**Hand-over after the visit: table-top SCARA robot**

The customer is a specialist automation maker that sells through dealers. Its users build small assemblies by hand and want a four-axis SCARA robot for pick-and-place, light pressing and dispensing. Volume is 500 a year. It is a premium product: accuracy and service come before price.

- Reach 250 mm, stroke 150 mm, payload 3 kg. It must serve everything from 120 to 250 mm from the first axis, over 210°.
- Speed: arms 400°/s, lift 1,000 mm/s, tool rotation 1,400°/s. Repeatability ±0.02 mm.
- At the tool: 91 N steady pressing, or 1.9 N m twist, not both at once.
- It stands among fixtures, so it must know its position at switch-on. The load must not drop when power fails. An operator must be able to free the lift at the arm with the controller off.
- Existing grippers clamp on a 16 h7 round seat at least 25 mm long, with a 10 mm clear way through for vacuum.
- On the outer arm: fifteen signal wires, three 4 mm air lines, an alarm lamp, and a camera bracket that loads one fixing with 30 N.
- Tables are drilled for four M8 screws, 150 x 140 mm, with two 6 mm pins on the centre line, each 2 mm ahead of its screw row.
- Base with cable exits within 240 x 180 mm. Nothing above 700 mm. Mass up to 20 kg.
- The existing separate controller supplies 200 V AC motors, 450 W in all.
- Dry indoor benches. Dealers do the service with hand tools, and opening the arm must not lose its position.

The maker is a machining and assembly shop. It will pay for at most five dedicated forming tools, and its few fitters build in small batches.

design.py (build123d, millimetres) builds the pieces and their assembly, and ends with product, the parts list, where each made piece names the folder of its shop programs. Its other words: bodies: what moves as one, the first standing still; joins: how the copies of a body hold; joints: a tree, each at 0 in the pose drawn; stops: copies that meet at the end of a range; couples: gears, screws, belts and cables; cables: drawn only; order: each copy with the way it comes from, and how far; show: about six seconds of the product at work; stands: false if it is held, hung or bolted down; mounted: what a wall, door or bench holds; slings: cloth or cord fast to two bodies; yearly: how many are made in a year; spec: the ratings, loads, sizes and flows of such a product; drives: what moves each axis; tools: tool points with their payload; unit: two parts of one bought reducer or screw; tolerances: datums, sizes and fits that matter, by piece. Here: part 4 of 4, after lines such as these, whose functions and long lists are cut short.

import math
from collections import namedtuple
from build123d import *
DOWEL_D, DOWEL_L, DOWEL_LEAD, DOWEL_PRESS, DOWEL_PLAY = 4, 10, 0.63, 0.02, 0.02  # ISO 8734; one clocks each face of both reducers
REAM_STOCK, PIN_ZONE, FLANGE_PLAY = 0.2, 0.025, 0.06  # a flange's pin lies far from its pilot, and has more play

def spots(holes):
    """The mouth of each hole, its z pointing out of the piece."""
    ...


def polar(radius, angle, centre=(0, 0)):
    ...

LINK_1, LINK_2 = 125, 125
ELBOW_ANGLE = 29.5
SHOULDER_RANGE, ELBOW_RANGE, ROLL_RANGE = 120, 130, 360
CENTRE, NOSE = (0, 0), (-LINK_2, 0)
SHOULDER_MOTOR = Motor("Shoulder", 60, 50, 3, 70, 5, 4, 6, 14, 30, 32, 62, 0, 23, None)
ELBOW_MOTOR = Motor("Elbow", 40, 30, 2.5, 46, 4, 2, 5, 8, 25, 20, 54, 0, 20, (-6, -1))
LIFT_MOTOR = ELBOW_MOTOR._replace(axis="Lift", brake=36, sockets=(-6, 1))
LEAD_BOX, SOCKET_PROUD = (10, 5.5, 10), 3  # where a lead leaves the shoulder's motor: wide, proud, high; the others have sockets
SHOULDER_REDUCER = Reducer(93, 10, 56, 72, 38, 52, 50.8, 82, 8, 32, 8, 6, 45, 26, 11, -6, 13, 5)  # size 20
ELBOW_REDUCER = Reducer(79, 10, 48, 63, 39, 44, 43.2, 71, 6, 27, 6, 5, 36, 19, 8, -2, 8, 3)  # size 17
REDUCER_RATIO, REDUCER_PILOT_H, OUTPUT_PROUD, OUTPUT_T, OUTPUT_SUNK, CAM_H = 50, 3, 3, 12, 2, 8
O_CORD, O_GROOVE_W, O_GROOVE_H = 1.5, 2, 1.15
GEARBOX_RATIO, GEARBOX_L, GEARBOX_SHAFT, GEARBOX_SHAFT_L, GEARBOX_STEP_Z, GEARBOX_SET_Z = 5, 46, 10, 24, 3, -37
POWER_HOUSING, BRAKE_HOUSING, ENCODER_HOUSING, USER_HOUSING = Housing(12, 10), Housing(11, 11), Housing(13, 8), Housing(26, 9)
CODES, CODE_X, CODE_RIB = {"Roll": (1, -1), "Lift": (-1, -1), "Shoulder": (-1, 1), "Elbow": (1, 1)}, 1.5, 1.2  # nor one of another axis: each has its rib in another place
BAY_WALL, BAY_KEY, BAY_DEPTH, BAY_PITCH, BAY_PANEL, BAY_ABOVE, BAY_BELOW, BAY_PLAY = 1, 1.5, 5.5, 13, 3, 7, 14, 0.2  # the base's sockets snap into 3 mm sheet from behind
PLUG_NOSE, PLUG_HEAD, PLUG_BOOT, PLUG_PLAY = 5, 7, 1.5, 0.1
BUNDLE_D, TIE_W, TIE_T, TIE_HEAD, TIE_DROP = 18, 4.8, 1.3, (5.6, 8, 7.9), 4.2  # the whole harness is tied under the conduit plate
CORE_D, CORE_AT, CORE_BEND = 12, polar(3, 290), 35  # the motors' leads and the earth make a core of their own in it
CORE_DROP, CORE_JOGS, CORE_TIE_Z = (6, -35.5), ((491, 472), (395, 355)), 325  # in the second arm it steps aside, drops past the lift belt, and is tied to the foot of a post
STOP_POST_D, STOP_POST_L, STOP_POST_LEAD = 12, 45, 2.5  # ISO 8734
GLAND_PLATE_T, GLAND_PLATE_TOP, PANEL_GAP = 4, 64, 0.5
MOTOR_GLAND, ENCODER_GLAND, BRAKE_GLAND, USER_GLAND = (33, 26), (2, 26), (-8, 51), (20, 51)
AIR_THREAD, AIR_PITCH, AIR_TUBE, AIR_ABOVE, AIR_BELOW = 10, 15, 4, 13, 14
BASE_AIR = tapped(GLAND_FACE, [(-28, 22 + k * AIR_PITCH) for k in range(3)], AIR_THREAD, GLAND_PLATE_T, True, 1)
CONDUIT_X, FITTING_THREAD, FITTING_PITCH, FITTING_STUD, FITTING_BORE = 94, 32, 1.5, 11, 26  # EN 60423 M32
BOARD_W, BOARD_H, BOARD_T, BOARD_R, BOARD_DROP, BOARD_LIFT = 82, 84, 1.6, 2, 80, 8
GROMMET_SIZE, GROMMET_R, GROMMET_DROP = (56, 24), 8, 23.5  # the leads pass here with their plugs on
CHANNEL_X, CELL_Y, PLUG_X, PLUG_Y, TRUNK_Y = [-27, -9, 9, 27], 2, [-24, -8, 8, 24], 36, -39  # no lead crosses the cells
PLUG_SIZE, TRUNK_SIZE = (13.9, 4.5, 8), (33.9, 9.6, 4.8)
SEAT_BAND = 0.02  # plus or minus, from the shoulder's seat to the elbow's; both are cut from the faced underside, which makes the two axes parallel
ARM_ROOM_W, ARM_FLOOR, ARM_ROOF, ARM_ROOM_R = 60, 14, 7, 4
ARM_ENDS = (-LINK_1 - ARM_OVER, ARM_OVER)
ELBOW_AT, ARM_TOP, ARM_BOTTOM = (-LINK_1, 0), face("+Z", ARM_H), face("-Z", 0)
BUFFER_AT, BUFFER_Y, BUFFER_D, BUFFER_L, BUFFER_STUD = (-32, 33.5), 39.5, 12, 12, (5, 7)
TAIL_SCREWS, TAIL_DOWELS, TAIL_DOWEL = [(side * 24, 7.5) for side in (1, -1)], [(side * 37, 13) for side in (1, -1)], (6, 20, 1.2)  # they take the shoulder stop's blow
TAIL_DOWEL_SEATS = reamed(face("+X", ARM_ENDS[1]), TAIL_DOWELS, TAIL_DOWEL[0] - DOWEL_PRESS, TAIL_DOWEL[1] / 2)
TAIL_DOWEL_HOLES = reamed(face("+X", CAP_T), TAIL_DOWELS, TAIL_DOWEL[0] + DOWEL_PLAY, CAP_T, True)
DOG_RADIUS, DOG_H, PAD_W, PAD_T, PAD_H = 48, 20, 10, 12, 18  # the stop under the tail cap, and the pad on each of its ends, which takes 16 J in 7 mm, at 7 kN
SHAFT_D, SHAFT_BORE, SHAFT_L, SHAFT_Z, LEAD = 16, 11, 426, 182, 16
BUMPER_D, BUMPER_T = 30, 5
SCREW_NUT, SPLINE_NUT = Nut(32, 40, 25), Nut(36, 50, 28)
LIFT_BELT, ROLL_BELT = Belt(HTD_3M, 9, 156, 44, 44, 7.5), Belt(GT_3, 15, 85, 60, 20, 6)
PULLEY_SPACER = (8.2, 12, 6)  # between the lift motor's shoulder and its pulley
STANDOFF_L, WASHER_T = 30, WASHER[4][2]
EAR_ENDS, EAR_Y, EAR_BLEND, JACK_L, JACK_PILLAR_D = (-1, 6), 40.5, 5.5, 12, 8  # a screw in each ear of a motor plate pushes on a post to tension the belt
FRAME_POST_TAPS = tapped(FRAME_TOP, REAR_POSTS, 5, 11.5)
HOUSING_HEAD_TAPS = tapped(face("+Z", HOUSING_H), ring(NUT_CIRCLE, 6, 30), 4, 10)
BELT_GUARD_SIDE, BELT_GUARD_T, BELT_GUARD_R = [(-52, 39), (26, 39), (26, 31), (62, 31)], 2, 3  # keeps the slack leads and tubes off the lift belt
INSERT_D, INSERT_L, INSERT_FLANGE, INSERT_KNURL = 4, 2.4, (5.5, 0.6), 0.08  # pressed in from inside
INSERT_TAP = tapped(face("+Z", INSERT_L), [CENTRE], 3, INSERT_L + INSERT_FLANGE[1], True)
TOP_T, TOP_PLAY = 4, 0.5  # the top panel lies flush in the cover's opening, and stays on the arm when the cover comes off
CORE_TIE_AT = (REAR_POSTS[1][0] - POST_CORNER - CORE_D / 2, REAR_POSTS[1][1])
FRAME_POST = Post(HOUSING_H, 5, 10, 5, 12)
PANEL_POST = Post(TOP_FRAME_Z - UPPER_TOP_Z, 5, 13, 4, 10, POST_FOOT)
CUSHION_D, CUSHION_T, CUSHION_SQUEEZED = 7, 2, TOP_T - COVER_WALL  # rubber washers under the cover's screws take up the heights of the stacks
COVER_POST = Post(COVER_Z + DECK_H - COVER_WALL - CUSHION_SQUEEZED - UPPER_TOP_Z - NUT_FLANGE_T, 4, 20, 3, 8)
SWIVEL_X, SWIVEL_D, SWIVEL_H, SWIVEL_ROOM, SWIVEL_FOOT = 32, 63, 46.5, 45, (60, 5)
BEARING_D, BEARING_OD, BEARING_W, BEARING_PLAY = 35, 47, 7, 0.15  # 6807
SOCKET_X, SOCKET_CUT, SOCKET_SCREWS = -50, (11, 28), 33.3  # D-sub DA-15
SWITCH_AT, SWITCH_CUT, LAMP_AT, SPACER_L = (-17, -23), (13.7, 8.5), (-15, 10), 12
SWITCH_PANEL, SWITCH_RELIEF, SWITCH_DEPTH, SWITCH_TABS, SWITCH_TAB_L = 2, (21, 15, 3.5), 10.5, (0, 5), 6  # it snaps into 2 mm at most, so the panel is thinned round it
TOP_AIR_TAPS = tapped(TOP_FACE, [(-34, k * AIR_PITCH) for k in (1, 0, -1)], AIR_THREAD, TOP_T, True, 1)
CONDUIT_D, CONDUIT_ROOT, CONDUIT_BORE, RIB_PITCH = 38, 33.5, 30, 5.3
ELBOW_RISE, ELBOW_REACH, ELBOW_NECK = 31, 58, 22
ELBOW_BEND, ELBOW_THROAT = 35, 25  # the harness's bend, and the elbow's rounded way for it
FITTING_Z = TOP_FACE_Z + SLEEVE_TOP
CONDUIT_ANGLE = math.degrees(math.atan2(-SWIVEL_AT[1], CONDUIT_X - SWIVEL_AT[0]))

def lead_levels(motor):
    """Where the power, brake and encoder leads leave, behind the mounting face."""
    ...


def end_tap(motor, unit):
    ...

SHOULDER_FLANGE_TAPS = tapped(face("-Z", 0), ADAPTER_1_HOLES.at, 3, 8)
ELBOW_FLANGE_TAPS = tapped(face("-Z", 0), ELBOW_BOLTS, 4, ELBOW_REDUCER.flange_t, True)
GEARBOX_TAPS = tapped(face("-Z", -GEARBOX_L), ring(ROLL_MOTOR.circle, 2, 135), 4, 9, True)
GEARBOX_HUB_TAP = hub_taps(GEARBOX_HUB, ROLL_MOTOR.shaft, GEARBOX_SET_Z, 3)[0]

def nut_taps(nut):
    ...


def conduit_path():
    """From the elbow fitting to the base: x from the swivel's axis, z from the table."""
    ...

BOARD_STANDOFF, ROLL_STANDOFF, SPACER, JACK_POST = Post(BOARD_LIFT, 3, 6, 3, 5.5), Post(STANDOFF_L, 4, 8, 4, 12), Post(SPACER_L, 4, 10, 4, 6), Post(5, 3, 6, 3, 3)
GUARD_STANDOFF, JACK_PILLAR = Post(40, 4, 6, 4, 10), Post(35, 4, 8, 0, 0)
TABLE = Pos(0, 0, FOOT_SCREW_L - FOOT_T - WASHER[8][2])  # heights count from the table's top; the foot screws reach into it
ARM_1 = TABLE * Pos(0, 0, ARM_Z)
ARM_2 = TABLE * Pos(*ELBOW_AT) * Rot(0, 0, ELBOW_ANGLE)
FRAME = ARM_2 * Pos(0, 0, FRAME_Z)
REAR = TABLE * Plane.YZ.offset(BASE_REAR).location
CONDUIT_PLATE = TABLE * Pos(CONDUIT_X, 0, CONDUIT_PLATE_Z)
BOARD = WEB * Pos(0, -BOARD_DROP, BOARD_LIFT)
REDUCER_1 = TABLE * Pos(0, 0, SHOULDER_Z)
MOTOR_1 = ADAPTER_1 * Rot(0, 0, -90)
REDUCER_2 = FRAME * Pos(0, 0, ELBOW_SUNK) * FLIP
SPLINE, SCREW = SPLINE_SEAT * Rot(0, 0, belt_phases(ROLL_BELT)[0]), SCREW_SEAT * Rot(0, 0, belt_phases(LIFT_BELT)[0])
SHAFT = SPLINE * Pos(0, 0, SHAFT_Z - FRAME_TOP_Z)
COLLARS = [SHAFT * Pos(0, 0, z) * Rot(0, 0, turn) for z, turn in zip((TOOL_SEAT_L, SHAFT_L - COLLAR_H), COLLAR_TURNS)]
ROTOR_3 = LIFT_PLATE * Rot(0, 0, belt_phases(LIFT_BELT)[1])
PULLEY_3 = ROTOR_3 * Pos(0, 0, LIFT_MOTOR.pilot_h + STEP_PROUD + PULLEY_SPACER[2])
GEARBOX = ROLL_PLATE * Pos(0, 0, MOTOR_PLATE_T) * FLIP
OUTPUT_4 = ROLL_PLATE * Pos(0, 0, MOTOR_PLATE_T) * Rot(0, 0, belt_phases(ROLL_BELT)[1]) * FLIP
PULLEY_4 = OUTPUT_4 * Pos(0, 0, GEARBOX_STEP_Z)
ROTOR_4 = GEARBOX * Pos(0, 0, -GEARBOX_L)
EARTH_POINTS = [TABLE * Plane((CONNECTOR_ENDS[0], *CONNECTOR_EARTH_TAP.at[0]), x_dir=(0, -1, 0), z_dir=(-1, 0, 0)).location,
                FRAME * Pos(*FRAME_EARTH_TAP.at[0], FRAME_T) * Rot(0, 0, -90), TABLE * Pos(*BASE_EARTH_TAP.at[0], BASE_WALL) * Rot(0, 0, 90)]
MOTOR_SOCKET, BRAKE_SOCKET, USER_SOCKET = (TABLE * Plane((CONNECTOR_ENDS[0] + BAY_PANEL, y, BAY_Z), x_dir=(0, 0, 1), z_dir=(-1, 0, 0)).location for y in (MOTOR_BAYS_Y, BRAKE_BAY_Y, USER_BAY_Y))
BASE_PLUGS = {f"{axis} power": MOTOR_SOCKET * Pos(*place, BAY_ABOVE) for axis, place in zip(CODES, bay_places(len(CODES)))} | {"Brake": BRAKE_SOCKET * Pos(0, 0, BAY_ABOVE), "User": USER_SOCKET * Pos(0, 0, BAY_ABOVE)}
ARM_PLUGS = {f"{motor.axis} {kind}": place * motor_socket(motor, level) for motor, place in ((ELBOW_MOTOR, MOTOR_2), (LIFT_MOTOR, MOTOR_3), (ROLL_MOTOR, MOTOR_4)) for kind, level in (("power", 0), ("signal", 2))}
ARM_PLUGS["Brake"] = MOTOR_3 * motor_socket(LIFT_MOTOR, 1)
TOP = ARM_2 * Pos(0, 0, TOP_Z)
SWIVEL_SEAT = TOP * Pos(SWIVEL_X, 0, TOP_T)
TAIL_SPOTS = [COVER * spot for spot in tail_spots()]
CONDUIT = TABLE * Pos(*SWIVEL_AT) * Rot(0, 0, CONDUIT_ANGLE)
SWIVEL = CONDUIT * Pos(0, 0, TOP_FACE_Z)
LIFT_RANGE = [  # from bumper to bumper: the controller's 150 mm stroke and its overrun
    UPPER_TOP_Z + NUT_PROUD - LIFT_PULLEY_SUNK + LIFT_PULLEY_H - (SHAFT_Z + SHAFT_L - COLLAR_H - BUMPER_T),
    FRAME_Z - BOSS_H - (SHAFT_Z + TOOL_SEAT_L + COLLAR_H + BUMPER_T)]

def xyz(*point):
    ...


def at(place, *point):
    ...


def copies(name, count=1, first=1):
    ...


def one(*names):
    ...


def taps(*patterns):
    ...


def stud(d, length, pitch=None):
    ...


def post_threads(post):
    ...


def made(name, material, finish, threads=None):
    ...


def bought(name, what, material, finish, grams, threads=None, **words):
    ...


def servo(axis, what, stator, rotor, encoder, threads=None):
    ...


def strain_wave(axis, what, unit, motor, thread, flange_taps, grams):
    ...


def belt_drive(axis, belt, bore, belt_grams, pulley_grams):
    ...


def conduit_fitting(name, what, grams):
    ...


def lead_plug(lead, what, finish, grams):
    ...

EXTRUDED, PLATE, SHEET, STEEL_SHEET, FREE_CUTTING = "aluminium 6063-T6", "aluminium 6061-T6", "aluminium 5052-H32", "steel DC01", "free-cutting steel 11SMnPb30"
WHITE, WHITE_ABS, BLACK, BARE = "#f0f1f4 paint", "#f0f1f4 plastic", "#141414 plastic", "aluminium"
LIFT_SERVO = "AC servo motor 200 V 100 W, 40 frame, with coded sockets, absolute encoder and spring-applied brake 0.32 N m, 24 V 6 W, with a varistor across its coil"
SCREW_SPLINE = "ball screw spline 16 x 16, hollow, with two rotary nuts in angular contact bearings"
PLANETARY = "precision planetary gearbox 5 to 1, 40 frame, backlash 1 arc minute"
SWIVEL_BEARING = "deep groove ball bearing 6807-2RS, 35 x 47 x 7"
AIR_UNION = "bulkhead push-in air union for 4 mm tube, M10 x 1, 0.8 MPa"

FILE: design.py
SCREWS = {  # set screws, studs and the screws of drives, nuts, pulleys and stops go in with medium thread lock; those of covers and earth points go in dry
    "ISO7380 M3x6": ["Board screw", "Tail cover screw"],
    "ISO7380 M3x8": ["Front panel screw", "Rear cover screw", "Cover screw"],
    "ISO7380 M3x10": ["Gland plate screw"],
    "ISO7380 M4x8": ["Earth screw", "Guard screw"],
    "ISO7380 M4x10": ["Top panel screw"],
    "ISO7380 M4x16": ["Spline flange screw"],
    "ISO7380 M4x25": ["Conduit plate screw"],
    "ISO10642 M3x8": ["Access cap screw"],
    "ISO10642 M4x12": ["Top frame screw"],
    "ISO4762 M3x10": ["Elbow end screw"],
    "ISO4762 M3x12": ["Swivel housing screw", "Tie bracket screw"],
    "ISO4762 M3x16": ["Roll pulley screw", "Lift pulley screw"],
    "ISO4762 M3x20": ["Shoulder adapter screw", "Elbow adapter screw"],
    "ISO4762 M4x10": ["Bracket screw"],
    "ISO4762 M4x12": ["Elbow motor screw", "Gearbox screw", "Roll motor screw", "Lift motor screw", "Motor plate screw", "Connector screw"],
    "ISO4762 M4x16": ["End cap screw", "Elbow reducer screw"],
    "ISO4762 M4x20": ["Screw flange screw"],
    "ISO4762 M4x25": ["Nut housing screw"],
    "ISO4762 M5x12": ["Shoulder end screw"],
    "ISO4762 M5x16": ["Shoulder motor screw", "Elbow output screw"],
    "ISO4762 M5x40": ["Shoulder ring screw"],
    "ISO4762 M6x20": ["Shoulder output screw", "Tail cap screw"],
    "ISO4762 M8x25": ["Foot screw"],
    "ISO4026 M3x4": ["Roll pulley set screw", "Sleeve set screw"],
    "ISO4026 M3x5": ["Elbow set screw", "Gearbox set screw", "Lift pulley set screw"],
    "ISO4026 M3x12": ["Tension screw"],
    "ISO4026 M4x6": ["Shoulder set screw"],
    "ISO7089 M4": ["Motor plate washer"],
    "ISO7089 M5": ["Shoulder ring washer", "Elbow output washer"],
    "ISO7089 M6": ["Shoulder output washer"],
    "ISO7089 M8": ["Foot washer"],
}
BRIGHT = ("Foot screw", "Foot washer", "Front panel screw", "Rear cover screw", "Gland plate screw", "Conduit plate screw", "End cap screw", "Access cap screw", "Cover screw", "Tail cover screw", "Top panel screw")
PIECES = {
    **made("Base body", EXTRUDED, WHITE), **made("Conduit plate", PLATE, WHITE), **made("Front panel", STEEL_SHEET, WHITE), **made("Rear cover", STEEL_SHEET, WHITE),
    **made("Gland plate", SHEET, WHITE), **made("Board bracket", STEEL_SHEET, "zinc steel"), **made("Battery board", "FR4", "green plastic"),
    **made("Shoulder adapter", PLATE, BARE), **made("Shoulder ring", PLATE, WHITE),
    **made("First arm", EXTRUDED, WHITE), **made("Arm end cap", PLATE, WHITE), **made("Arm tail cap", PLATE, WHITE), **made("Access cap", SHEET, WHITE),
    **made("Second arm frame", PLATE, WHITE, taps(FRAME_POST_TAPS)), **made("Elbow adapter", PLATE, BARE), **made("Nut housing", PLATE, BARE, taps(HOUSING_HEAD_TAPS)),
    **made("Upper plate", PLATE, BARE), **made("Motor plate", PLATE, BARE),
    **made("Frame post", FREE_CUTTING, "zinc steel", post_threads(FRAME_POST)), **made("Panel post", FREE_CUTTING, "zinc steel", post_threads(PANEL_POST)), **made("Cover post", FREE_CUTTING, "zinc steel", post_threads(COVER_POST)),
    **made("Lift pulley", PLATE, BARE), **made("Roll pulley", PLATE, BARE), **made("Stop collar", "stainless steel 303", "stainless steel"),
    **made("Cover", "ABS", WHITE_ABS), **made("Tail cover", "ABS", WHITE_ABS), **made("Top panel", SHEET, BARE), **made("Swivel housing", PLATE, "black anodised"), **made("Swivel sleeve", "acetal (POM)", BLACK),
    **made("Belt guard", STEEL_SHEET, "zinc steel"), **made("Top frame", STEEL_SHEET, "zinc steel"), **made("Tie bracket", STEEL_SHEET, "zinc steel"), **made("Connector plate", STEEL_SHEET, "zinc steel"),
    **servo("Shoulder", "AC servo motor 200 V 200 W, 60 frame, with oil seal and absolute encoder", 690, 220, 90, taps(end_tap(SHOULDER_MOTOR, SHOULDER_REDUCER))),
    **servo("Elbow", "AC servo motor 200 V 100 W, 40 frame, with coded sockets, oil seal and absolute encoder", 350, 100, 50, taps(end_tap(ELBOW_MOTOR, ELBOW_REDUCER))),
    **servo("Lift", LIFT_SERVO, 350, 110, 50), **bought("Lift brake", LIFT_SERVO, "steel", "black paint", 240),
    **servo("Roll", "AC servo motor 200 V 50 W, 40 frame, with coded sockets and absolute encoder", 270, 80, 50),
    **strain_wave("Shoulder", "strain wave reducer unit size 20, 50 to 1, sealed, with crossed roller bearing and Oldham hub", SHOULDER_REDUCER, SHOULDER_MOTOR, 4, SHOULDER_FLANGE_TAPS, (330, 230, 250, 50, 120)),
    **strain_wave("Elbow", "strain wave reducer unit size 17, 50 to 1, sealed, with crossed roller bearing and Oldham hub", ELBOW_REDUCER, ELBOW_MOTOR, 3, ELBOW_FLANGE_TAPS, (230, 170, 180, 30, 70)),
    **bought("Roll gearbox case", PLANETARY, "steel", "steel", 260, taps(GEARBOX_TAPS)), **bought("Roll gearbox output", PLANETARY, "hardened steel", "steel", 60), **bought("Roll gearbox input", PLANETARY, "hardened steel", "steel", 30, taps(GEARBOX_HUB_TAP)),
    **bought("Screw spline shaft", SCREW_SPLINE, "hardened steel", "chrome", 340),
    **bought("Screw nut", SCREW_SPLINE, "hardened steel", "steel", 190, taps(nut_taps(SCREW_NUT))), **bought("Screw nut bearing", SCREW_SPLINE, "hardened steel", "steel", 210),
    **bought("Spline nut", SCREW_SPLINE, "hardened steel", "steel", 290, taps(nut_taps(SPLINE_NUT))), **bought("Spline nut bearing", SCREW_SPLINE, "hardened steel", "steel", 170),
    **belt_drive("Lift", LIFT_BELT, LIFT_MOTOR.shaft, 11, 48), **belt_drive("Roll", ROLL_BELT, GEARBOX_SHAFT, 10, 13),
    **bought("Bumper", f"urethane bumper washer {BUMPER_D} x {SHAFT_D} x {BUMPER_T}, Shore A 90", "polyurethane rubber", "#b07a32 rubber", 3),
    **bought("Collar screw", "socket head cap screw M4 x 12, ISO 4762, class 12.9, zinc flake", "hardened steel", "zinc steel", 2, stud(4, 12)),  # tightened to 4.5 N m, with the collar on a degreased shaft
    **bought("Shoulder stop pad", f"urethane pad {PAD_W} x {PAD_H} x {PAD_T}, Shore A 95", "polyurethane rubber", "#6b5a3c rubber", 2.5),
    **bought("Stop post", f"hardened dowel pin {STOP_POST_D} m6 x {STOP_POST_L}, steel, blackened, ISO 8734", "hardened steel", "blackened steel", 39),
    **bought("Elbow stop buffer", f"urethane buffer {BUFFER_D} x {BUFFER_L}, Shore A 90, on a steel base with M5 stud", "polyurethane rubber", "black rubber", 4, stud(*BUFFER_STUD)),

    **bought("Reducer dowel", f"hardened dowel pin {DOWEL_D} m6 x {DOWEL_L}, steel, ISO 8734", "hardened steel", "steel", 1),
    **bought("Tail cap dowel", f"hardened dowel pin {TAIL_DOWEL[0]} m6 x {TAIL_DOWEL[1]}, steel, ISO 8734", "hardened steel", "steel", 4.4),
    **bought("Pulley spacer", "spacer sleeve {} x {} x {}, steel".format(*PULLEY_SPACER), "steel", "zinc steel", 2.8),
    **bought("Jack pillar", f"round pillar {JACK_PILLAR_D} x {JACK_PILLAR.length} with M4 x {JACK_PILLAR.stud_l} stud and hexagon socket, steel", "steel", "zinc steel", 14, stud(JACK_PILLAR.stud, JACK_PILLAR.stud_l)),
    **bought("Roll standoff", f"male-female hexagon standoff M4 x {STANDOFF_L} + 8, 7 across flats, steel", "steel", "zinc steel", 10, post_threads(ROLL_STANDOFF)),
    **bought("Guard standoff", f"male-female hexagon standoff M4 x {GUARD_STANDOFF.length} + 6, 7 across flats, steel", "steel", "zinc steel", 13, post_threads(GUARD_STANDOFF)),
    **bought("Accessory spacer", f"male-female hexagon standoff M4 x {SPACER_L} + 10, 7 across flats, steel", "steel", "zinc steel", 4, post_threads(SPACER)),
    **bought("Jack post", "D-sub jack post M3 x 5 + 6", "brass", "chrome", 1, post_threads(JACK_POST)),
    **bought("Board standoff", f"brass board pillar M3 x {BOARD_LIFT}, with 6 mm stud", "brass", "brass", 1.6, post_threads(BOARD_STANDOFF)),
    **bought("Swivel bearing outer ring", SWIVEL_BEARING, "hardened steel", "steel", 16), **bought("Swivel bearing inner ring", SWIVEL_BEARING, "hardened steel", "steel", 13),
    **bought("Swivel circlip", "flat wire snap ring SW 35 for a shaft, 2.3 x 1.5, groove 33.9 x 1.6", "spring steel", "blackened steel", 3, flexible=True),
    "Shoulder O-ring": {"bought": f"ORING {SHOULDER_REDUCER.pilot}x{O_CORD}"}, "Shoulder motor O-ring": {"bought": f"ORING {SHOULDER_MOTOR.pilot}x{O_CORD}"},
    "Elbow O-ring": {"bought": f"ORING {ELBOW_REDUCER.pilot}x{O_CORD}"}, "Adapter O-ring": {"bought": f"ORING 45.5x{O_CORD}"},
    **bought("Conduit", f"corrugated flexible cable conduit hose for robots, {CONDUIT_D} outside", "PA6", BLACK, 130, flexible=True),
    **conduit_fitting("Straight fitting", "straight conduit fitting with locking clip, M32 x 1.5", 45), **conduit_fitting("Elbow fitting", "90 degree conduit fitting with locking clip, M32 x 1.5", 60),
    **bought("Large cable gland", "cable gland M20 x 1.5 for 10 mm cable", "PA66", BLACK, 12, stud(20, 8, 1.5)), **bought("Small cable gland", "cable gland M16 x 1.5 for 7 mm cable", "PA66", BLACK, 8, stud(16, 8, 1.5)),
    **{name: piece for colour, finish in (("Base", "chrome"), ("Black", BLACK), ("Red", "red plastic"), ("White", "white plastic")) for name, piece in bought(f"{colour} air union", AIR_UNION, "brass", finish, 9, stud(AIR_THREAD, AIR_BELOW - 2, 1)).items()},
    **bought("Alarm lamp", "panel LED lamp 24 V 20 mA, red, M10 x 1", "PC", "#c0281e plastic", 4, stud(AIR_THREAD, AIR_BELOW, 1)),
    **bought("Brake release switch", "snap-in rocker switch 15 x 10.5, momentary, 24 V 3 A", "PA66", BLACK, 2),
    **bought("User socket", "D-sub socket DA-15, 15 pins, 3 A", "steel", "zinc steel", 10),
    **bought("Motor connector", "snap-in panel connector with four coded bays, 4 poles each, 250 V 9 A", "PA66", "white plastic", 14),
    **bought("Brake connector", "keyed snap-in panel connector, 4 poles, 50 V 5 A", "PA66", "white plastic", 3), **bought("User connector", "keyed snap-in panel connector, 20 poles, 50 V 2 A", "PA66", "white plastic", 7),
    **{name: piece for k, axis in enumerate(CODES, 1) for name, piece in lead_plug(f"{axis} power", f"4 shrouded poles, 250 V 9 A, code {k}", BLACK, 3).items()},
    **{name: piece for k, axis in enumerate(CODES, 1) if f"{axis} signal" in ARM_PLUGS for name, piece in lead_plug(f"{axis} signal", f"6 poles, 30 V 1 A, code {k}", "grey plastic", 2).items()},
    **lead_plug("Brake", "4 poles, 50 V 5 A", "yellow plastic", 2), **lead_plug("User", "20 poles, 50 V 2 A", BLACK, 5),
    **{name: piece for tie in ("Harness tie", "Motor lead tie") for name, piece in bought(tie, f"cable tie {TIE_W} x 200, nylon, 220 N", "PA66", BLACK, 0.8, flexible=True).items()},
    **bought("Edge strip", f"clip-on edge strip for {BELT_GUARD_T} mm sheet, 35 long", "PA66", "white plastic", 0.4, flexible=True),
    **bought("Cover insert", f"knurled press-in insert M3 with flange, for a {INSERT_D} mm hole in plastic", "brass", "brass", 0.25, taps(INSERT_TAP)),
    **{name: piece for k, axis in enumerate(CODES, 1) for name, piece in bought(f"{axis} encoder connector", f"coded board connector with plug, 6 poles, 30 V 1 A, code {k}", "PA66", "white plastic", 1).items()}, **bought("Encoder trunk connector", "keyed board connector with plug, JST PH 16 poles, side entry", "PA66", "white plastic", 2),
    **bought("Cell holder", "AA cell holder with solder pins", "PP", BLACK, 4), **bought("Backup cell", "lithium thionyl chloride primary cell AA 3.6 V 2.4 Ah", "steel", "#6a3d9a plastic", 18),
    **bought("Cover cushion", f"rubber washer 3.2 x {CUSHION_D} x {CUSHION_T}", "EPDM rubber", "black rubber", 0.1),
    **bought("Grommet", "oblong rubber grommet for a {} x {} window in 3 mm sheet".format(*GROMMET_SIZE), "EPDM rubber", "black rubber", 2), **bought("Earth terminal", "ring terminal M4 for 1.5 mm2", "copper", "zinc steel", 1),
    **bought("Earth washer", "spring lock washer M4, DIN 127 B, 4.1 x 7.6 x 0.9", "spring steel", "zinc steel", 0.2),
    **bought("Panel washer", "toothed lock washer M3, DIN 6798 A, 3.2 x 6 x 0.4", "stainless spring steel", "stainless steel", 0.06),
    **{name: piece for washer in ("Top panel washer", "Connector washer") for name, piece in bought(washer, "toothed lock washer M4, DIN 6798 A, 4.3 x 8 x 0.5", "stainless spring steel", "stainless steel", 0.12).items()},
    **{name: {"bought": size, **({"finish": "stainless steel"} if name in BRIGHT else {})} for size, names in SCREWS.items() for name in names},
}

ELBOW_DRIVE = one("Elbow circular spline", "Elbow bearing outer ring", "Elbow bearing inner ring", "Elbow flexspline")
SHOULDER_DRIVE = one("Shoulder circular spline", "Shoulder bearing outer ring", "Shoulder bearing inner ring", "Shoulder flexspline")
ARM_PLUG_COPIES = {lead: f"{lead} plug-{1 + (lead in BASE_PLUGS)}" for lead in ARM_PLUGS}
ENCODER_CONNECTORS = one(*[f"{axis} encoder connector" for axis in CODES])
BODIES = {
    "base": one("Base body"),
    "shoulder rotor": one("Shoulder motor rotor", "Shoulder wave generator", "Shoulder end screw") + copies("Shoulder set screw", 2),
    "first arm": one("First arm", "Arm end cap", "Arm tail cap", "Access cap", "Shoulder bearing inner ring", "Shoulder flexspline", "Elbow bearing inner ring", "Elbow flexspline") + copies("Shoulder output screw", 8) + copies("Elbow output screw", 6)
    + copies("Shoulder output washer", 8) + copies("Elbow output washer", 6) + copies("Reducer dowel", 2, 2) + copies("End cap screw", 2) + copies("Tail cap screw", 2) + copies("Tail cap dowel", 2)
    + copies("Shoulder stop pad", 2) + copies("Elbow stop buffer", 2) + copies("Access cap screw", 4),
    "second arm": one("Second arm frame", "Elbow circular spline", "Elbow bearing outer ring", "Elbow O-ring", "Elbow adapter", "Adapter O-ring", "Elbow motor stator", "Elbow encoder", "Spline nut bearing", "Roll belt",
                      "Roll gearbox case", "Roll motor stator", "Roll encoder", "Nut housing", "Upper plate", "Screw nut bearing", "Lift belt", "Lift motor stator", "Lift brake", "Lift encoder", "Top frame",
                      "Top panel", "User socket", "Black air union", "Red air union", "White air union", "Alarm lamp", "Brake release switch", "Swivel housing", "Cover", "Tail cover", "Belt guard", "Edge strip", "Motor lead tie")
    + ["Earth terminal-2", "Earth washer-2", "Earth screw-2", "Reducer dowel-4", *ARM_PLUG_COPIES.values()]
    + [copy for name, count in (("Elbow reducer screw", 6), ("Elbow adapter screw", 4), ("Elbow motor screw", 2), ("Spline flange screw", 6), ("Roll standoff", 4), ("Motor plate", 2), ("Motor plate washer", 8), ("Motor plate screw", 8),
                                ("Gearbox screw", 2), ("Roll motor screw", 2), ("Nut housing screw", 4), ("Frame post", 2), ("Screw flange screw", 4), ("Cover post", 2), ("Cover cushion", 4), ("Lift motor screw", 2), ("Tension screw", 4), ("Panel post", 4),
                                ("Jack pillar", 2), ("Guard standoff", 4), ("Guard screw", 4), ("Cover insert", 6), ("Tail cover screw", 6), ("Top frame screw", 4), ("Top panel washer", 2),
                                ("Top panel screw", 2), ("Accessory spacer", 2), ("Jack post", 2), ("Swivel housing screw", 4), ("Swivel bearing outer ring", 2), ("Cover screw", 4)) for copy in copies(name, count)],
    "elbow rotor": one("Elbow motor rotor", "Elbow wave generator", "Elbow end screw") + copies("Elbow set screw", 2),
    "spline nut": one("Spline nut", "Roll pulley") + copies("Roll pulley screw", 6),
    "shaft": one("Screw spline shaft") + copies("Stop collar", 2) + copies("Collar screw", 2) + copies("Bumper", 2),
    "screw nut": one("Screw nut", "Lift pulley") + copies("Lift pulley screw", 6),
    "lift rotor": one("Lift motor rotor", "Pulley spacer", "Lift drive pulley") + copies("Lift pulley set screw", 2),
    "roll output": one("Roll gearbox output", "Roll drive pulley") + copies("Roll pulley set screw", 2),
    "roll rotor": one("Roll motor rotor", "Roll gearbox input", "Gearbox set screw"),
    "swivel": one("Swivel sleeve", "Swivel circlip", "Elbow fitting", "Elbow fitting clip", "Sleeve set screw") + copies("Swivel bearing inner ring", 2),
}
ABOVE, BELOW, BEHIND, AHEAD, LEFT, RIGHT = [0, 0, 1], [0, 0, -1], [1, 0, 0], [-1, 0, 0], [0, -1, 0], [0, 1, 0]


def hinge(name, on, moves, place, **more):
    return {"name": name, "type": "hinge", "on": on, "moves": moves, "at": at(place, 0, 0, 0), "axis": ABOVE, **more}


def swivel_turn(shoulder, elbow):
    """The conduit pulls its elbow round to face the base's fitting."""
    x, y = polar(SWIVEL_X, shoulder + ELBOW_ANGLE + elbow, polar(-LINK_1, shoulder))
    return round(math.degrees(math.atan2(-y, CONDUIT_X - x)) - CONDUIT_ANGLE - shoulder - elbow)


JOINTS = [
    # shoulder, elbow and roll have the controller's ranges; the hard stops of shoulder and elbow lie 2.5 and 2 degrees beyond
    hinge("shoulder", "base", "first arm", ARM_1, range=[-SHOULDER_RANGE, SHOULDER_RANGE]),
    hinge("shoulder rotor", "base", "shoulder rotor", REDUCER_1),
    hinge("elbow", "first arm", "second arm", FRAME, range=[-ELBOW_RANGE - ELBOW_ANGLE, ELBOW_RANGE - ELBOW_ANGLE]),
    hinge("elbow rotor", "second arm", "elbow rotor", REDUCER_2),
    hinge("roll", "second arm", "spline nut", SPLINE, range=[-ROLL_RANGE, ROLL_RANGE]),
    hinge("roll output", "second arm", "roll output", OUTPUT_4),
    hinge("roll rotor", "second arm", "roll rotor", ROTOR_4),
    {"name": "lift", "type": "slide", "on": "spline nut", "moves": "shaft", "at": at(SPLINE, 0, 0, 0), "axis": ABOVE, "range": LIFT_RANGE},
    hinge("screw nut", "second arm", "screw nut", SCREW),
    hinge("lift rotor", "second arm", "lift rotor", ROTOR_3),
    # the swivel has no stops: the conduit turns it, and this range is what the arms ask of it
    hinge("swivel", "second arm", "swivel", SWIVEL, range=[swivel_turn(side * SHOULDER_RANGE, side * ELBOW_RANGE - ELBOW_ANGLE) for side in (1, -1)]),
]


def toward(place, *way):
    """A direction of a piece that stands at place."""
    return xyz((place * Pos(*way)).position - place.position)


def put(what, way, travel=40):
    return {"put": what, "from": way, "travel": travel}


def group(name, way, travel, *steps):
    return [{"group": name, "steps": list(steps)}, put(["@" + name], way, travel)]


def set_screw_steps(name, place):
    return [put([copy], toward(place, *way), 15) for copy, way in zip(copies(name, 2), (BEHIND, RIGHT))]


def earth_steps(k):
    return [put([f"Earth {part}-{k}"], toward(EARTH_POINTS[k - 1], *ABOVE), 15) for part in ("terminal", "washer", "screw")]


def tail_steps(name, way):
    return [put([copy], toward(spot, *way), 10) for copy, spot in zip(copies(name, len(TAIL_SPOTS)), TAIL_SPOTS)]


# The trunks are threaded through their glands and ended in their sockets on the bench; gland plate and connector plate then go into the empty base together, from behind.
# The harness is made and tested beforehand. It is laid into the open second arm from the side, plugged, earthed and tied; top frame, top panel, conduit and grommet are threaded over
# its free end, whose plugs pass them. That end is earthed and plugged from the front, and each air tube is led out through its hole and pushed into its union before this is screwed in.
# In service, with the arms straight and the tail cover off, the cover lifts off past the conduit. Nothing is unplugged, so the encoders keep their counts, and every plug then lies open.
# The lift belt comes off under the guard and over the shaft's top. For the roll belt the shaft is drawn up with its screw nut on it, and the belt leaves by the nut housing's window.
# The shoulder motor is unplugged and lifts out with its reducer.
ORDER = [
    {"put": one("Base body")}, put(["Reducer dowel-1"], ABOVE, 20), put(copies("Stop post", 2), ABOVE),
    {"group": "gland plate", "steps": [{"put": one("Gland plate")}, put(copies("Large cable gland", 2) + copies("Small cable gland", 2), BEHIND)]},
    {"group": "connector plate", "steps": [{"put": one("Connector plate")}, put(one("Motor connector", "Brake connector", "User connector"), BEHIND, 15)]},
    put(["@connector plate", "@gland plate"], BEHIND, 170),
    put(copies("Connector washer", 2), ABOVE, 15), put(copies("Connector screw", 2), ABOVE, 15), *earth_steps(3),
    put(copies("Panel washer", 4, 11), BEHIND), put(copies("Gland plate screw", 4), BEHIND),
    *group("shoulder drive", ABOVE, 130,
           {"put": SHOULDER_DRIVE}, put(one("Shoulder O-ring"), BELOW), put(one("Shoulder adapter"), BELOW), put(copies("Shoulder adapter screw", 4), BELOW),
           *group("shoulder motor", BELOW, 50, {"put": one("Shoulder motor stator", "Shoulder motor rotor", "Shoulder encoder")}, put(one("Shoulder motor O-ring"), ABOVE),
                  put(one("Shoulder wave generator"), ABOVE), put(one("Shoulder end screw"), ABOVE), *set_screw_steps("Shoulder set screw", REDUCER_1)),
           put(copies("Shoulder motor screw", 4), BELOW, 100)),
    put(one("Shoulder ring"), ABOVE), put(copies("Shoulder ring washer", 8), ABOVE), put(copies("Shoulder ring screw", 8), ABOVE, 60),
    *group("first arm", ABOVE, 40,
           {"put": one("First arm")}, put(["Reducer dowel-2"], BELOW), put(["Reducer dowel-3"], ABOVE), put(one("Arm end cap"), AHEAD), put(copies("End cap screw", 2), AHEAD),
           put(copies("Tail cap dowel", 2), BEHIND), put(one("Arm tail cap"), BEHIND), put(copies("Tail cap screw", 2), BEHIND),
           put(["Shoulder stop pad-1"], RIGHT), put(["Shoulder stop pad-2"], LEFT), put(["Elbow stop buffer-1"], RIGHT), put(["Elbow stop buffer-2"], LEFT)),
    *[put([washer], ABOVE) for washer in copies("Shoulder output washer", 8)], put(copies("Shoulder output screw", 8), ABOVE, 60), put(one("Access cap"), ABOVE), put(copies("Access cap screw", 4), ABOVE),
    *group("second arm", ABOVE, 60,
           {"put": one("Second arm frame")}, put(["Reducer dowel-4"], BELOW),
           *group("elbow reducer", BELOW, 40, {"put": ELBOW_DRIVE}, put(one("Elbow O-ring"), ABOVE)),
           put(copies("Elbow reducer screw", 6), ABOVE),
           *group("elbow motor", ABOVE, 50,
                  {"put": one("Elbow adapter")}, {"put": one("Adapter O-ring"), "in_place": "opened"}, put(one("Elbow motor stator", "Elbow motor rotor", "Elbow encoder"), ABOVE),
                  put(copies("Elbow motor screw", 2), ABOVE, 90), put(one("Elbow wave generator"), BELOW), put(one("Elbow end screw"), BELOW), *set_screw_steps("Elbow set screw", REDUCER_2)),
           put(copies("Elbow adapter screw", 4), ABOVE, 100),
           put(one("Spline nut bearing", "Spline nut"), ABOVE, 60), put(copies("Spline flange screw", 6), ABOVE), put(one("Roll pulley"), ABOVE), put(copies("Roll pulley screw", 6), ABOVE),
           put(copies("Roll standoff", 4) + copies("Jack pillar", 2), ABOVE),
           *group("roll drive", ABOVE, 50,
                  {"put": one("Roll gearbox case", "Roll gearbox output", "Roll gearbox input")}, put(one("Roll drive pulley"), BELOW), *set_screw_steps("Roll pulley set screw", PULLEY_4),
                  put(["Motor plate-1"], BELOW), put(copies("Gearbox screw", 2), ABOVE, 60),
                  put(one("Roll motor stator", "Roll motor rotor", "Roll encoder"), ABOVE), put(copies("Roll motor screw", 2), ABOVE, 70), put(one("Gearbox set screw"), toward(GEARBOX, *BEHIND), 25)),
           {"put": one("Roll belt"), "in_place": "wound"}, put(copies("Tension screw", 2), toward(ARM_2, *BEHIND), 15), put(copies("Motor plate washer", 4), ABOVE, 20), put(copies("Motor plate screw", 4), ABOVE, 30),
           put(one("Nut housing"), ABOVE, 60), put(copies("Nut housing screw", 4), BELOW), put(copies("Frame post", 2), ABOVE),
           put(one("Upper plate"), ABOVE), put(copies("Panel post", 4), ABOVE),
           put(one("Screw spline shaft", "Screw nut bearing", "Screw nut"), ABOVE, 250), put(copies("Screw flange screw", 4), ABOVE), put(copies("Cover post", 2), ABOVE),
           put(one("Lift pulley"), ABOVE, 180), put(copies("Lift pulley screw", 6), ABOVE),
           *group("lift drive", toward(ARM_2, *BEHIND), 70,
                  {"put": ["Motor plate-2"]}, put(one("Lift motor stator", "Lift motor rotor", "Lift brake", "Lift encoder"), BELOW), put(copies("Lift motor screw", 2), BELOW, 120),
                  put(one("Pulley spacer"), ABOVE), put(one("Lift drive pulley"), ABOVE), *set_screw_steps("Lift pulley set screw", PULLEY_3)),
           {"put": one("Lift belt"), "in_place": "wound"}, put(copies("Tension screw", 2, 3), toward(ARM_2, *BEHIND), 15), put(copies("Motor plate washer", 4, 5), ABOVE), put(copies("Motor plate screw", 4, 5), ABOVE),
           *[put([copy], toward(ARM_PLUGS[lead], *ABOVE), PLUG_NOSE + 1) for lead, copy in ARM_PLUG_COPIES.items()], *earth_steps(2), {"put": one("Motor lead tie"), "in_place": "tied"},
           put(copies("Guard standoff", 4), ABOVE), *group("guard", ABOVE, 70, {"put": one("Belt guard")}, put(one("Edge strip"), toward(ARM_2, *LEFT), 20)), put(copies("Guard screw", 4), ABOVE),
           put(one("Top frame"), ABOVE), put(copies("Top frame screw", 4), ABOVE),
           put(["Bumper-1"], BELOW, 60), put(["Stop collar-1"], BELOW, 60), put(["Collar screw-1"], toward(COLLARS[0], *RIGHT), 25)),
    put(copies("Elbow output washer", 6), BELOW), put(copies("Elbow output screw", 6), BELOW),
    put(copies("Cover cushion", 4), ABOVE), *group("cover", ABOVE, 330, {"put": one("Cover")}, *tail_steps("Cover insert", BELOW)), put(copies("Cover screw", 4), ABOVE),
    put(one("Tail cover"), toward(ARM_2, *BEHIND)), *tail_steps("Tail cover screw", ABOVE),
    put(["Bumper-2"], ABOVE), put(["Stop collar-2"], ABOVE), put(["Collar screw-2"], toward(COLLARS[1], *RIGHT), 25),
    *group("top panel", ABOVE, 40,
           {"put": one("Top panel")},
           *group("swivel", ABOVE, 30,
                  {"put": one("Swivel housing")}, *[put([f"Swivel bearing outer ring-{k}", f"Swivel bearing inner ring-{k}"], BELOW, 30) for k in (2, 1)],
                  *group("elbow", ABOVE, 70, {"put": one("Swivel sleeve")}, put(one("Elbow fitting", "Elbow fitting clip"), ABOVE), put(one("Sleeve set screw"), toward(SWIVEL, *RIGHT), 15)),
                  {"put": one("Swivel circlip"), "in_place": "opened"}),
           put(copies("Swivel housing screw", 4), BELOW), put(one("User socket"), ABOVE), put(copies("Jack post", 2), ABOVE),
           put(one("Black air union", "Red air union", "White air union", "Alarm lamp", "Brake release switch"), ABOVE)),
    put(copies("Top panel washer", 2), ABOVE), put(copies("Top panel screw", 2), ABOVE), put(copies("Accessory spacer", 2), ABOVE),
    *group("service bracket", ABOVE, 145,
           {"put": one("Conduit plate")},
           *group("bracket", BELOW, 30, {"put": one("Board bracket")}, put(copies("Board standoff", 4), BEHIND, 20), {"put": one("Grommet"), "in_place": "opened"}),
           put(copies("Bracket screw", 2), BELOW, 20),
           put(one("Tie bracket"), BELOW, 20), put(copies("Tie bracket screw", 2), BELOW, 20),
           *group("board", BEHIND, 40, {"put": one("Battery board")}, put(copies("Cell holder", 4) + ENCODER_CONNECTORS + one("Encoder trunk connector"), BEHIND)),
           put(copies("Board screw", 4), BEHIND)),
    put(copies("Conduit plate screw", 2), RIGHT), put(copies("Conduit plate screw", 2, 3), LEFT),
    put(one("Straight fitting", "Straight fitting clip"), ABOVE, 20), {"put": one("Conduit"), "in_place": "threaded"}, {"put": one("Harness tie"), "in_place": "tied"},
    *earth_steps(1), put([f"{lead} plug-1" for lead in BASE_PLUGS], AHEAD, 20), put(copies("Base air union", 3), BEHIND),
    put(copies("Backup cell", 4), BEHIND, 60),
    put(one("Rear cover"), BEHIND), put(copies("Panel washer", 4, 7), BEHIND), put(copies("Rear cover screw", 4), BEHIND),
    put(one("Front panel"), AHEAD), put(copies("Panel washer", 6), AHEAD), put(copies("Front panel screw", 6), AHEAD),
    put(copies("Foot washer", 4), ABOVE), put(copies("Foot screw", 4), ABOVE),
]

Lead = namedtuple("Lead", "d finish")
POWER, SIGNAL, BRAKE, USER, EARTH, SWITCH = Lead(3.5, "black rubber"), Lead(3.5, "grey rubber"), Lead(2.5, "yellow rubber"), Lead(3.5, "grey rubber"), Lead(2.5, "green rubber"), Lead(1.5, "red rubber")
SHOULDER_POWER, SHOULDER_SIGNAL, LAMP = Lead(5, "black rubber"), Lead(4, "grey rubber"), Lead(2, "red rubber")
MOTOR_TRUNK, ENCODER_TRUNK, BRAKE_TRUNK, USER_TRUNK = Lead(10, "black rubber"), Lead(10, "grey rubber"), Lead(7, "black rubber"), Lead(7, "grey rubber")
AIR = [Lead(AIR_TUBE, f"{colour} plastic") for colour in ("black", "red", "white")]
BEND, FLEX_BEND, TUBE_BEND = 3.05, 7.5, 5  # least radius, in diameters, of a lead that lies still, and of a lead and a tube that the swivel moves
CORE_LEADS, CORE_FIRST = 7, 0  # so many lie round the brake's lead, from this angle on


def mouth(place, way, *point):
    """Where a lead leaves a piece that stands at place, and which way."""
    return Axis(at(place, *point), toward(place, *way))


def bent(corners, radius):
    """The ends of a line's straights and bends, each with its direction."""
    corners = [corner for k, corner in enumerate(corners) if k == 0 or (corner - corners[k - 1]).length > 0.5]
    ways = [(after - before).normalized() for before, after in zip(corners, corners[1:])]
    points = [(corners[0], ways[0])]
    for corner, before, after in zip(corners[1:], ways, ways[1:]):
        reach = radius * math.tan(math.radians(before.get_angle(after)) / 2)
        points += [(corner - before * reach, before), (corner + after * reach, after)]
    points.append((corners[-1], ways[-1]))
    return [(point, way) for k, (point, way) in enumerate(points) if k == 0 or (point - points[k - 1][0]).length > 0.5]


def run(lead, body, start, course, end, bend=BEND):
    """A lead's way on one body. Its course lists how far it runs out of the first mouth, its corners, and how far it runs into the second; each corner is bent."""
    first, *between, last = course
    place = ARM_2 if body == "second arm" else TABLE
    corners = [start.position, start.position + start.direction * first, *[Vector(at(place, *corner)) for corner in between], end.position + end.direction * last, end.position]
    return [[body, xyz(point), xyz(way)] for point, way in bent(corners, bend * lead.d)]


def cable(lead, *runs):
    return {"d": lead.d, "finish": lead.finish, "through": [point for points in runs for point in points]}


def in_arm(lead, start, course, end):
    return cable(lead, run(lead, "second arm", start, course, end))


def in_base(lead, start, course, end):
    return cable(lead, run(lead, "base", start, course, end))


def trunk(lead, gland, course, end):
    outside, inside = (mouth(REAR, BELOW, *gland, GLAND_PLATE_T + z) for z in (22, -8))
    return cable(lead, [["base", xyz(outside.position), AHEAD]], run(lead, "base", inside, course, end))


def onward(lead, lay, course, end):
    """A lead's way from the swivel, freely through elbow and conduit to the base's tie, and on to its plug; lay is its place in the harness, on the second arm."""
    out, side, _ = Vector(lay).rotate(Axis.Z, ELBOW_ANGLE - CONDUIT_ANGLE)
    path, crown = conduit_path(), FITTING_Z + ELBOW_RISE
    points = [("second arm", Vector(out, side, crown - ELBOW_BEND), Vector(ABOVE)), ("swivel", Vector(ELBOW_BEND, side, crown - out), Vector(BEHIND))]
    for share in (0.03, 0.14, 0.27, 0.4, 0.53, 0.66, 0.8, 0.95):
        way = path % share
        points.append(("swivel" if share < 0.5 else "base", path @ share + Vector(out * way.Z, side, -out * way.X), way))
    tie = mouth(CONDUIT_PLATE * Rot(0, 0, CONDUIT_ANGLE), BELOW, -out, side, -TIE_DROP - TIE_W)
    return [[body, at(CONDUIT, *point), toward(CONDUIT, *way)] for body, point, way in points] + run(lead, "base", tie, course, end)


def core_way(place):
    """The way of the lead that has this place in the core, from the swivel down to the tie; it keeps its place through every bend."""
    stations = [(SWIVEL_X + CORE_AT[0], CORE_AT[1]), CORE_DROP, CORE_TIE_AT]
    corners = [(*stations[0], FITTING_Z), *[(*stations[k + step], z) for k, jog in enumerate(CORE_JOGS) for step, z in enumerate(jog)], (*CORE_TIE_AT, CORE_TIE_Z - TIE_W)]
    aside, heading, points = Vector(place), Vector(BELOW), []
    for point, way in bent([Vector(corner) for corner in corners], CORE_BEND)[1:]:
        if heading.get_angle(way) > 0.1:
            aside, heading = aside.rotate(Axis((0, 0, 0), heading.cross(way)), heading.get_angle(way)), way
        points.append((point + aside, way))
    return points


def motor_lead(lead, k, start, arm_course, base_course, end):
    """A lead of the core, the kth round its middle: from its plug down and round to the tie, up the core, and on through the conduit."""
    place = CENTRE if k is None else polar((CORE_D - POWER.d) / 2, CORE_FIRST + k * 360 / CORE_LEADS)
    *core, (tie, _) = core_way(place)
    rising = [["second arm", at(ARM_2, *point), toward(ARM_2, *-way)] for point, way in reversed(core)]
    return cable(lead, run(lead, "second arm", start, arm_course, mouth(ARM_2, BELOW, *tie)), rising, onward(lead, Vector(CORE_AT) + place, base_course, end))


def panel_lead(lead, angle, start, arm_course, base_course, end, bend):
    """A lead from the top panel: in a loop over the belt guard, up the swivel beside the core, and on through the conduit."""
    lay = polar((BUNDLE_D - lead.d) / 2, angle)
    return cable(lead, run(lead, "second arm", start, arm_course, mouth(SWIVEL_SEAT, BELOW, *lay, 2 * BEARING_W), bend), onward(lead, lay, base_course, end))


def boot(place, housing, y=0):
    return mouth(place, BEHIND, housing.length / 2 + PLUG_BOOT, y, PLUG_HEAD / 2)


def power_lead(axis, k, arm_course, base_course):
    return motor_lead(POWER, k, boot(ARM_PLUGS[f"{axis} power"], POWER_HOUSING), arm_course, base_course, boot(BASE_PLUGS[f"{axis} power"], POWER_HOUSING))


def signal_lead(axis, k, arm_course, base_course, channel):
    return motor_lead(SIGNAL, k, boot(ARM_PLUGS[f"{axis} signal"], ENCODER_HOUSING), arm_course, base_course, on_board(channel))


def behind_socket(socket, y=0):
    return mouth(socket, BELOW, 0, y, -BAY_BELOW)


def lead_box(level):
    return mouth(MOTOR_1, RIGHT, 0, SHOULDER_MOTOR.frame / 2 + LEAD_BOX[1], lead_levels(SHOULDER_MOTOR)[level])


def under_panel(x, y, depth=AIR_BELOW):
    return mouth(TOP, BELOW, x, y, TOP_T - depth)


def switch_tab(k):
    return under_panel(SWITCH_AT[0] + SWITCH_TABS[k], SWITCH_AT[1], SWITCH_DEPTH + SWITCH_TAB_L)


def on_board(k):
    return mouth(BOARD, ABOVE, PLUG_X[k], PLUG_Y, BOARD_T + PLUG_SIZE[2])


def base_union(k):
    return mouth(REAR, BELOW, *BASE_AIR.at[k], GLAND_PLATE_T - AIR_BELOW)


def barrel(k):
    return mouth(EARTH_POINTS[k], RIGHT, 0, 12, 2)


TRUNK_PLUG = mouth(BOARD, LEFT, ENCODER_GLAND[0], TRUNK_Y - TRUNK_SIZE[1] / 2, BOARD_T + TRUNK_SIZE[2] / 2)

# Supply rails, all but the release switch's from the controller's cabinet, which also holds their fuses, the four servo amplifiers and the stop circuit:
#   200 V AC servo outputs (U, V, W and an earth core for each motor): shoulder 1.6 A, 4.9 A peak, in 0.5 mm2; elbow and lift 1 A, 3 A peak, and roll 0.7 A, 2 A peak, in 0.3 mm2.
#     Motor trunk -> motor connector (a coded bay of 4 poles for each motor, 9 A) -> harness -> coded socket on the motor. The shoulder's own lead plugs straight into its bay.
#   Stop: the button drops two contactors in the amplifiers' mains, never in the motor leads. Unpowered, each amplifier's relay shorts its motor through resistors, which brakes every axis.
#     A further contact of each contactor opens the brake output, so the lift brake falls in at once, whatever the amplifier does.
#   Earth (1.5 mm2, no plug): the motor trunk's own earth core -> its screw in the base's floor; a screw on the connector plate -> harness -> screw on the second arm's frame.
#     Toothed washers bond the connector plate, the base's three panels and the top panel; the harness passes the swivel in plastic only.
#   5 V, 0.4 A: encoder trunk -> battery board -> one lead to each absolute encoder (5 V, 0 V, cell, serial pair, shield); each starts in a coded connector, and those of the arm end in a coded socket on the encoder.
#   3.6 V, 0.03 mA each: four cells on the battery board keep the encoders counting, each behind a diode and 1 kohm. They are changed with the controller on and the drives off.
#   24 V, 0.25 A: brake trunk (release supply, 0 V and the lift amplifier's brake output) -> brake connector -> harness -> socket on the lift brake, which holds without power.
#     The release switch has two wires of its own to the brake connector, and bridges supply to output while it is held.
#     The release supply is a 24 V, 1 A unit beside the cabinet, with its own mains plug and battery; its 0 V is joined to the cabinet's.
#   User trunk: 15 shielded wires, 30 V, 1 A, and a 24 V, 20 mA pair -> user connector -> two user leads -> D-sub socket, and the pair on to the alarm lamp. Three air tubes, 0.8 MPa.
# The harness is of robot leads for 180 degrees of twist in 200 mm and bends of 7.5 diameters, laid without twist with the arms straight. The swivel turns 177 degrees each way from there.
# Below the elbow's bend the core hangs free for 250 mm down to its tie, and the top panel's leads for 200 mm; the tubes turn in their unions. In that bend no lead is tighter than 7.9 diameters.
CABLES = [
    # the harness: its core, then the top panel's leads and tubes
    power_lead("Elbow", 2, [9, (-26, -25, 313), (8, -28, 309), 10], [9, (67, 15, 150), (3, 40, 93), 10]),
    power_lead("Lift", 4, [10, (25, -18, 327), (25, -16, 314), (25, -34, 303), 2], [5, (94, -16, 158), (22, -33, 137), (-21, -34, 95), 4]),
    power_lead("Roll", 1, [7, (-10, -42, 335), (17, -48, 306), (31, -39, 305), 3], [6, (64, 3, 149), (19, -35, 103), (-10, -33, 80), 10]),
    signal_lead("Elbow", 3, [18, (-16, -31, 328), (0, -32, 314), 18], [6, (98, 8, 153), 12], 3),
    signal_lead("Lift", 5, [5, (31, -24, 315), (25, -18, 300), (16, -46, 299), 3], [2, (89, -8, 163), (103, -9, 148), 5], 1),
    signal_lead("Roll", 6, [7, (-17, -38, 359), (-1, -40, 329), (14, -36, 303), 7], [2, (88, -1, 161), (98, 3, 153), 14], 2),
    motor_lead(EARTH, 0, barrel(1), [2, (30, -45, 304), 3], [4, (64, -2, 147), (31, -9, 77), 8], barrel(0)),
    motor_lead(BRAKE, None, boot(ARM_PLUGS["Brake"], BRAKE_HOUSING), [6, (27, -21, 321), (26, -23, 309), 5], [1, (93, -3, 157), (45, -33, 149), 9], boot(BASE_PLUGS["Brake"], BRAKE_HOUSING)),
    panel_lead(USER, 30, under_panel(SOCKET_X, 9), [28, (0, 43, 465), (31, 29, 467), 30], [8, (66, 16, 154), (22, 33, 116), 6], boot(BASE_PLUGS["User"], USER_HOUSING, 1.8), FLEX_BEND),
    panel_lead(USER, 60, under_panel(SOCKET_X, 3), [31, (10, 46, 470), (43, 21, 474), 13], [4, (91, 10, 161), (54, 25, 144), (17, 35, 119), 9], boot(BASE_PLUGS["User"], USER_HOUSING, -1.8), FLEX_BEND),
    panel_lead(AIR[0], 93, under_panel(*TOP_AIR_TAPS.at[0]), [12, (-11, 11, 470), 12], [4, (101, 3, 159), (108, -42, 131), (100, -41, 66), 14], base_union(0), TUBE_BEND),
    panel_lead(AIR[1], 128, under_panel(*TOP_AIR_TAPS.at[1]), [30, (1, 0, 479), 10], [6, (103, -4, 160), (100, -41, 135), (94, -40, 75), 12], base_union(1), TUBE_BEND),
    panel_lead(AIR[2], 163, under_panel(*TOP_AIR_TAPS.at[2]), [34, (16, -3, 489), 5], [6, (93, -39, 133), (88, -40, 76), (93, -31, 61), 5], base_union(2), TUBE_BEND),
    panel_lead(SWITCH, 190, switch_tab(0), [21, (-12, 32, 464), (6, 38, 466), (24, -4, 484), 1], [3, (92, -5, 162), (65, -9, 149), (16, -34, 112), 7], boot(BASE_PLUGS["Brake"], BRAKE_HOUSING, 2.5), FLEX_BEND),
    panel_lead(SWITCH, 205, switch_tab(1), [18, (-10, 12, 468), (-8, 40, 464), (36, 18, 468), 3], [3, (64, -26, 151), (31, -32, 122), 9], boot(BASE_PLUGS["Brake"], BRAKE_HOUSING, -2.5), FLEX_BEND),
    in_arm(LAMP, under_panel(SOCKET_X, -7), [6, (-34, 3, 487), 6], under_panel(*LAMP_AT)),
    # the shoulder motor's leads, the base's earth, and the trunks to the controller
    in_base(SHOULDER_POWER, lead_box(0), [26, (40, 3, 78), 16], boot(BASE_PLUGS["Shoulder power"], POWER_HOUSING)),
    in_base(SHOULDER_SIGNAL, lead_box(2), [10, (64, -18, 156), (95, 7, 141), 18], on_board(0)),
    in_base(EARTH, behind_socket(MOTOR_SOCKET, -11), [5, 5], barrel(2)),
    trunk(MOTOR_TRUNK, MOTOR_GLAND, [45, 29], behind_socket(MOTOR_SOCKET)),
    trunk(ENCODER_TRUNK, ENCODER_GLAND, [31, 31], TRUNK_PLUG),
    trunk(BRAKE_TRUNK, BRAKE_GLAND, [10, (47, -42, 35), 9], behind_socket(BRAKE_SOCKET)),
    trunk(USER_TRUNK, USER_GLAND, [4, (49, 4, 46), 9], behind_socket(USER_SOCKET)),
]


def reach(shoulder, elbow, roll, seconds):
    return {"move": {"shoulder": shoulder, "elbow": elbow, "roll": roll, "swivel": swivel_turn(shoulder, elbow)}, "seconds": seconds}


def pinned(joint_face, holes):
    """A pair of pin holes that is held in a close zone, from the joint face and the first of them."""
    axes = [at(spot, 0, 0, -holes.depth / 2) for spot in spots(holes)]
    return {"general": "ISO 2768-mK", "datums": [[joint_face, 0, ARM_FLOOR / 2], axes[0]], "features": [{"at": point, "position": PIN_ZONE} for point in axes]}

def first_arm_tolerances():
    """The shoulder's seat is the datum; the elbow's seat keeps its height above it, and the tail's pin holes keep their zone."""
    pins = pinned(ARM_ENDS[1], TAIL_DOWEL_SEATS)
    shoulder, elbow = [0, 0, OUTPUT_SUNK], [*ELBOW_AT, ARM_FLOOR - OUTPUT_SUNK]
    seats = [{"at": elbow, "place": SEAT_BAND}, {"at": [*ELBOW_AT, ARM_FLOOR - OUTPUT_SUNK / 2], "size": "H7", "position": 2 * PIN_ZONE}]
    return pins | {"datums": [shoulder, [0, 0, OUTPUT_SUNK / 2], pins["datums"][1]], "features": seats + pins["features"]}


PICK = [{"move": {"lift": -125}, "seconds": 0.6}, {"move": {"lift": 10}, "seconds": 0.6}]

product = {
    "name": "Four-axis SCARA robot, 250 mm reach",
    "yearly": 500,
    "pieces": PIECES,
    "bodies": BODIES,
    "joins": [
        *[[collar, "Screw spline shaft-1", "clamp"] for collar in copies("Stop collar", 2)],
        *[[bumper, "Screw spline shaft-1", "press"] for bumper in copies("Bumper", 2)],
        *[[part, "Battery board-1", "solder"] for part in copies("Cell holder", 4) + ENCODER_CONNECTORS + one("Encoder trunk connector")],
        *[[cell, holder, "snap"] for cell, holder in zip(copies("Backup cell", 4), copies("Cell holder", 4))],
        ["Brake release switch-1", "Top panel-1", "snap"], ["Grommet-1", "Board bracket-1", "snap"],
        ["Edge strip-1", "Belt guard-1", "clamp"], *[[insert, "Cover-1", "press"] for insert in copies("Cover insert", 6)],
        *[[f"{lead} plug-1", "Motor connector-1" if "power" in lead else f"{lead} connector-1", "snap"] for lead in BASE_PLUGS],
        *[[copy, "Lift brake-1" if lead == "Brake" else lead.replace("power", "motor stator-1").replace("signal", "encoder-1"), "snap"] for lead, copy in ARM_PLUG_COPIES.items()],
        *[[socket, "Connector plate-1", "snap"] for socket in one("Motor connector", "Brake connector", "User connector")],
        ["Harness tie-1", "Tie bracket-1", "tie"], ["Motor lead tie-1", "Frame post-2", "tie"],
        *[[pin, part, "press"] for pin, part in zip(copies("Reducer dowel", 4), one("Base body", "First arm", "First arm", "Second arm frame"))],
        *[[pin, "First arm-1", "press"] for pin in copies("Tail cap dowel", 2)],
        *[[post, "Base body-1", "press"] for post in copies("Stop post", 2)],
        *[[pad, "Arm tail cap-1", "glue"] for pad in copies("Shoulder stop pad", 2)],
        *[["Conduit-1", clip, "clamp"] for clip in one("Straight fitting clip", "Elbow fitting clip")],
    ],
    "joints": JOINTS,
    "stops": [{"joint": "lift", "at": LIFT_RANGE[1], "between": ["Bumper-1", "Second arm frame-1"]}, {"joint": "lift", "at": LIFT_RANGE[0], "between": ["Bumper-2", "Lift pulley-1"]}],
    "couples": [
        {"follows": "shoulder rotor", "drive": "shoulder", "ratio": -REDUCER_RATIO, "between": ["Shoulder wave generator-1", "Shoulder flexspline-1"], "unit": True},
        {"follows": "elbow rotor", "drive": "elbow", "ratio": REDUCER_RATIO, "between": ["Elbow wave generator-1", "Elbow flexspline-1"], "unit": True},
        # the screw nut also turns with the roll, one to one, so that the shaft rolls at a steady height; a couple has one driver only
        {"follows": "screw nut", "drive": "lift", "ratio": -360 / LEAD, "between": ["Screw nut-1", "Screw spline shaft-1"], "unit": True},
        {"follows": "lift rotor", "drive": "screw nut", "between": ["Lift drive pulley-1", "Lift pulley-1"], "belt": "Lift belt-1"},
        {"follows": "roll output", "drive": "roll", "between": ["Roll drive pulley-1", "Roll pulley-1"], "belt": "Roll belt-1"},
        {"follows": "roll rotor", "drive": "roll output", "ratio": GEARBOX_RATIO, "between": ["Roll gearbox input-1", "Roll gearbox output-1"], "unit": True},
    ],
    "drives": [  # motors of 0.64, 0.32, 0.32 and 0.16 N m, three times that at peak, through gearing of 70 to 80 %; the gearing caps the peak of shoulder and roll
        {"joint": "shoulder", "by": one("Shoulder motor stator", "Shoulder motor rotor"), "rated": 22, "peak": 56, "speed": 480},
        {"joint": "elbow", "by": one("Elbow motor stator", "Elbow motor rotor"), "rated": 11, "peak": 33, "speed": 480},
        {"joint": "lift", "by": one("Lift motor stator", "Lift motor rotor"), "rated": 91, "peak": 270, "speed": 1106, "brake": True, "with": "roll"},
        {"joint": "roll", "by": one("Roll motor stator", "Roll motor rotor"), "rated": 1.9, "peak": 3.8, "speed": 1600},
    ],
    "tools": [{"on": "Screw spline shaft-1", "at": at(SHAFT, 0, 0, 0), "payload_kg": 3}],
    "slings": [["Conduit-1", "base", "swivel"]],  # it is a springy corrugated tube, fast at both ends, that bends as the arms swing and is never taut
    "tolerances": {"First arm": first_arm_tolerances(), "Arm tail cap": pinned(0, TAIL_DOWEL_HOLES)},
    "order": ORDER,
    "cables": CABLES,
    "show": [reach(45, 30, 90, 1), *PICK, reach(-40, -85, -180, 1.6), *PICK, reach(0, 0, 0, 1)],
    "stands": False,
    "mounted": one("Base body") + copies("Foot screw", 4),
    "spec": {
        "grams": 17100,
        "volts": 200, "watts": 450,
        "loads": [{"on": "Screw spline shaft-1", "newtons": 91, "way": ABOVE, "at": at(SHAFT, 0, 0, 0)}, {"joint": "roll", "newton_metres": 1.9}, {"on": "Accessory spacer-1", "newtons": 30, "way": ABOVE}],
    },
}
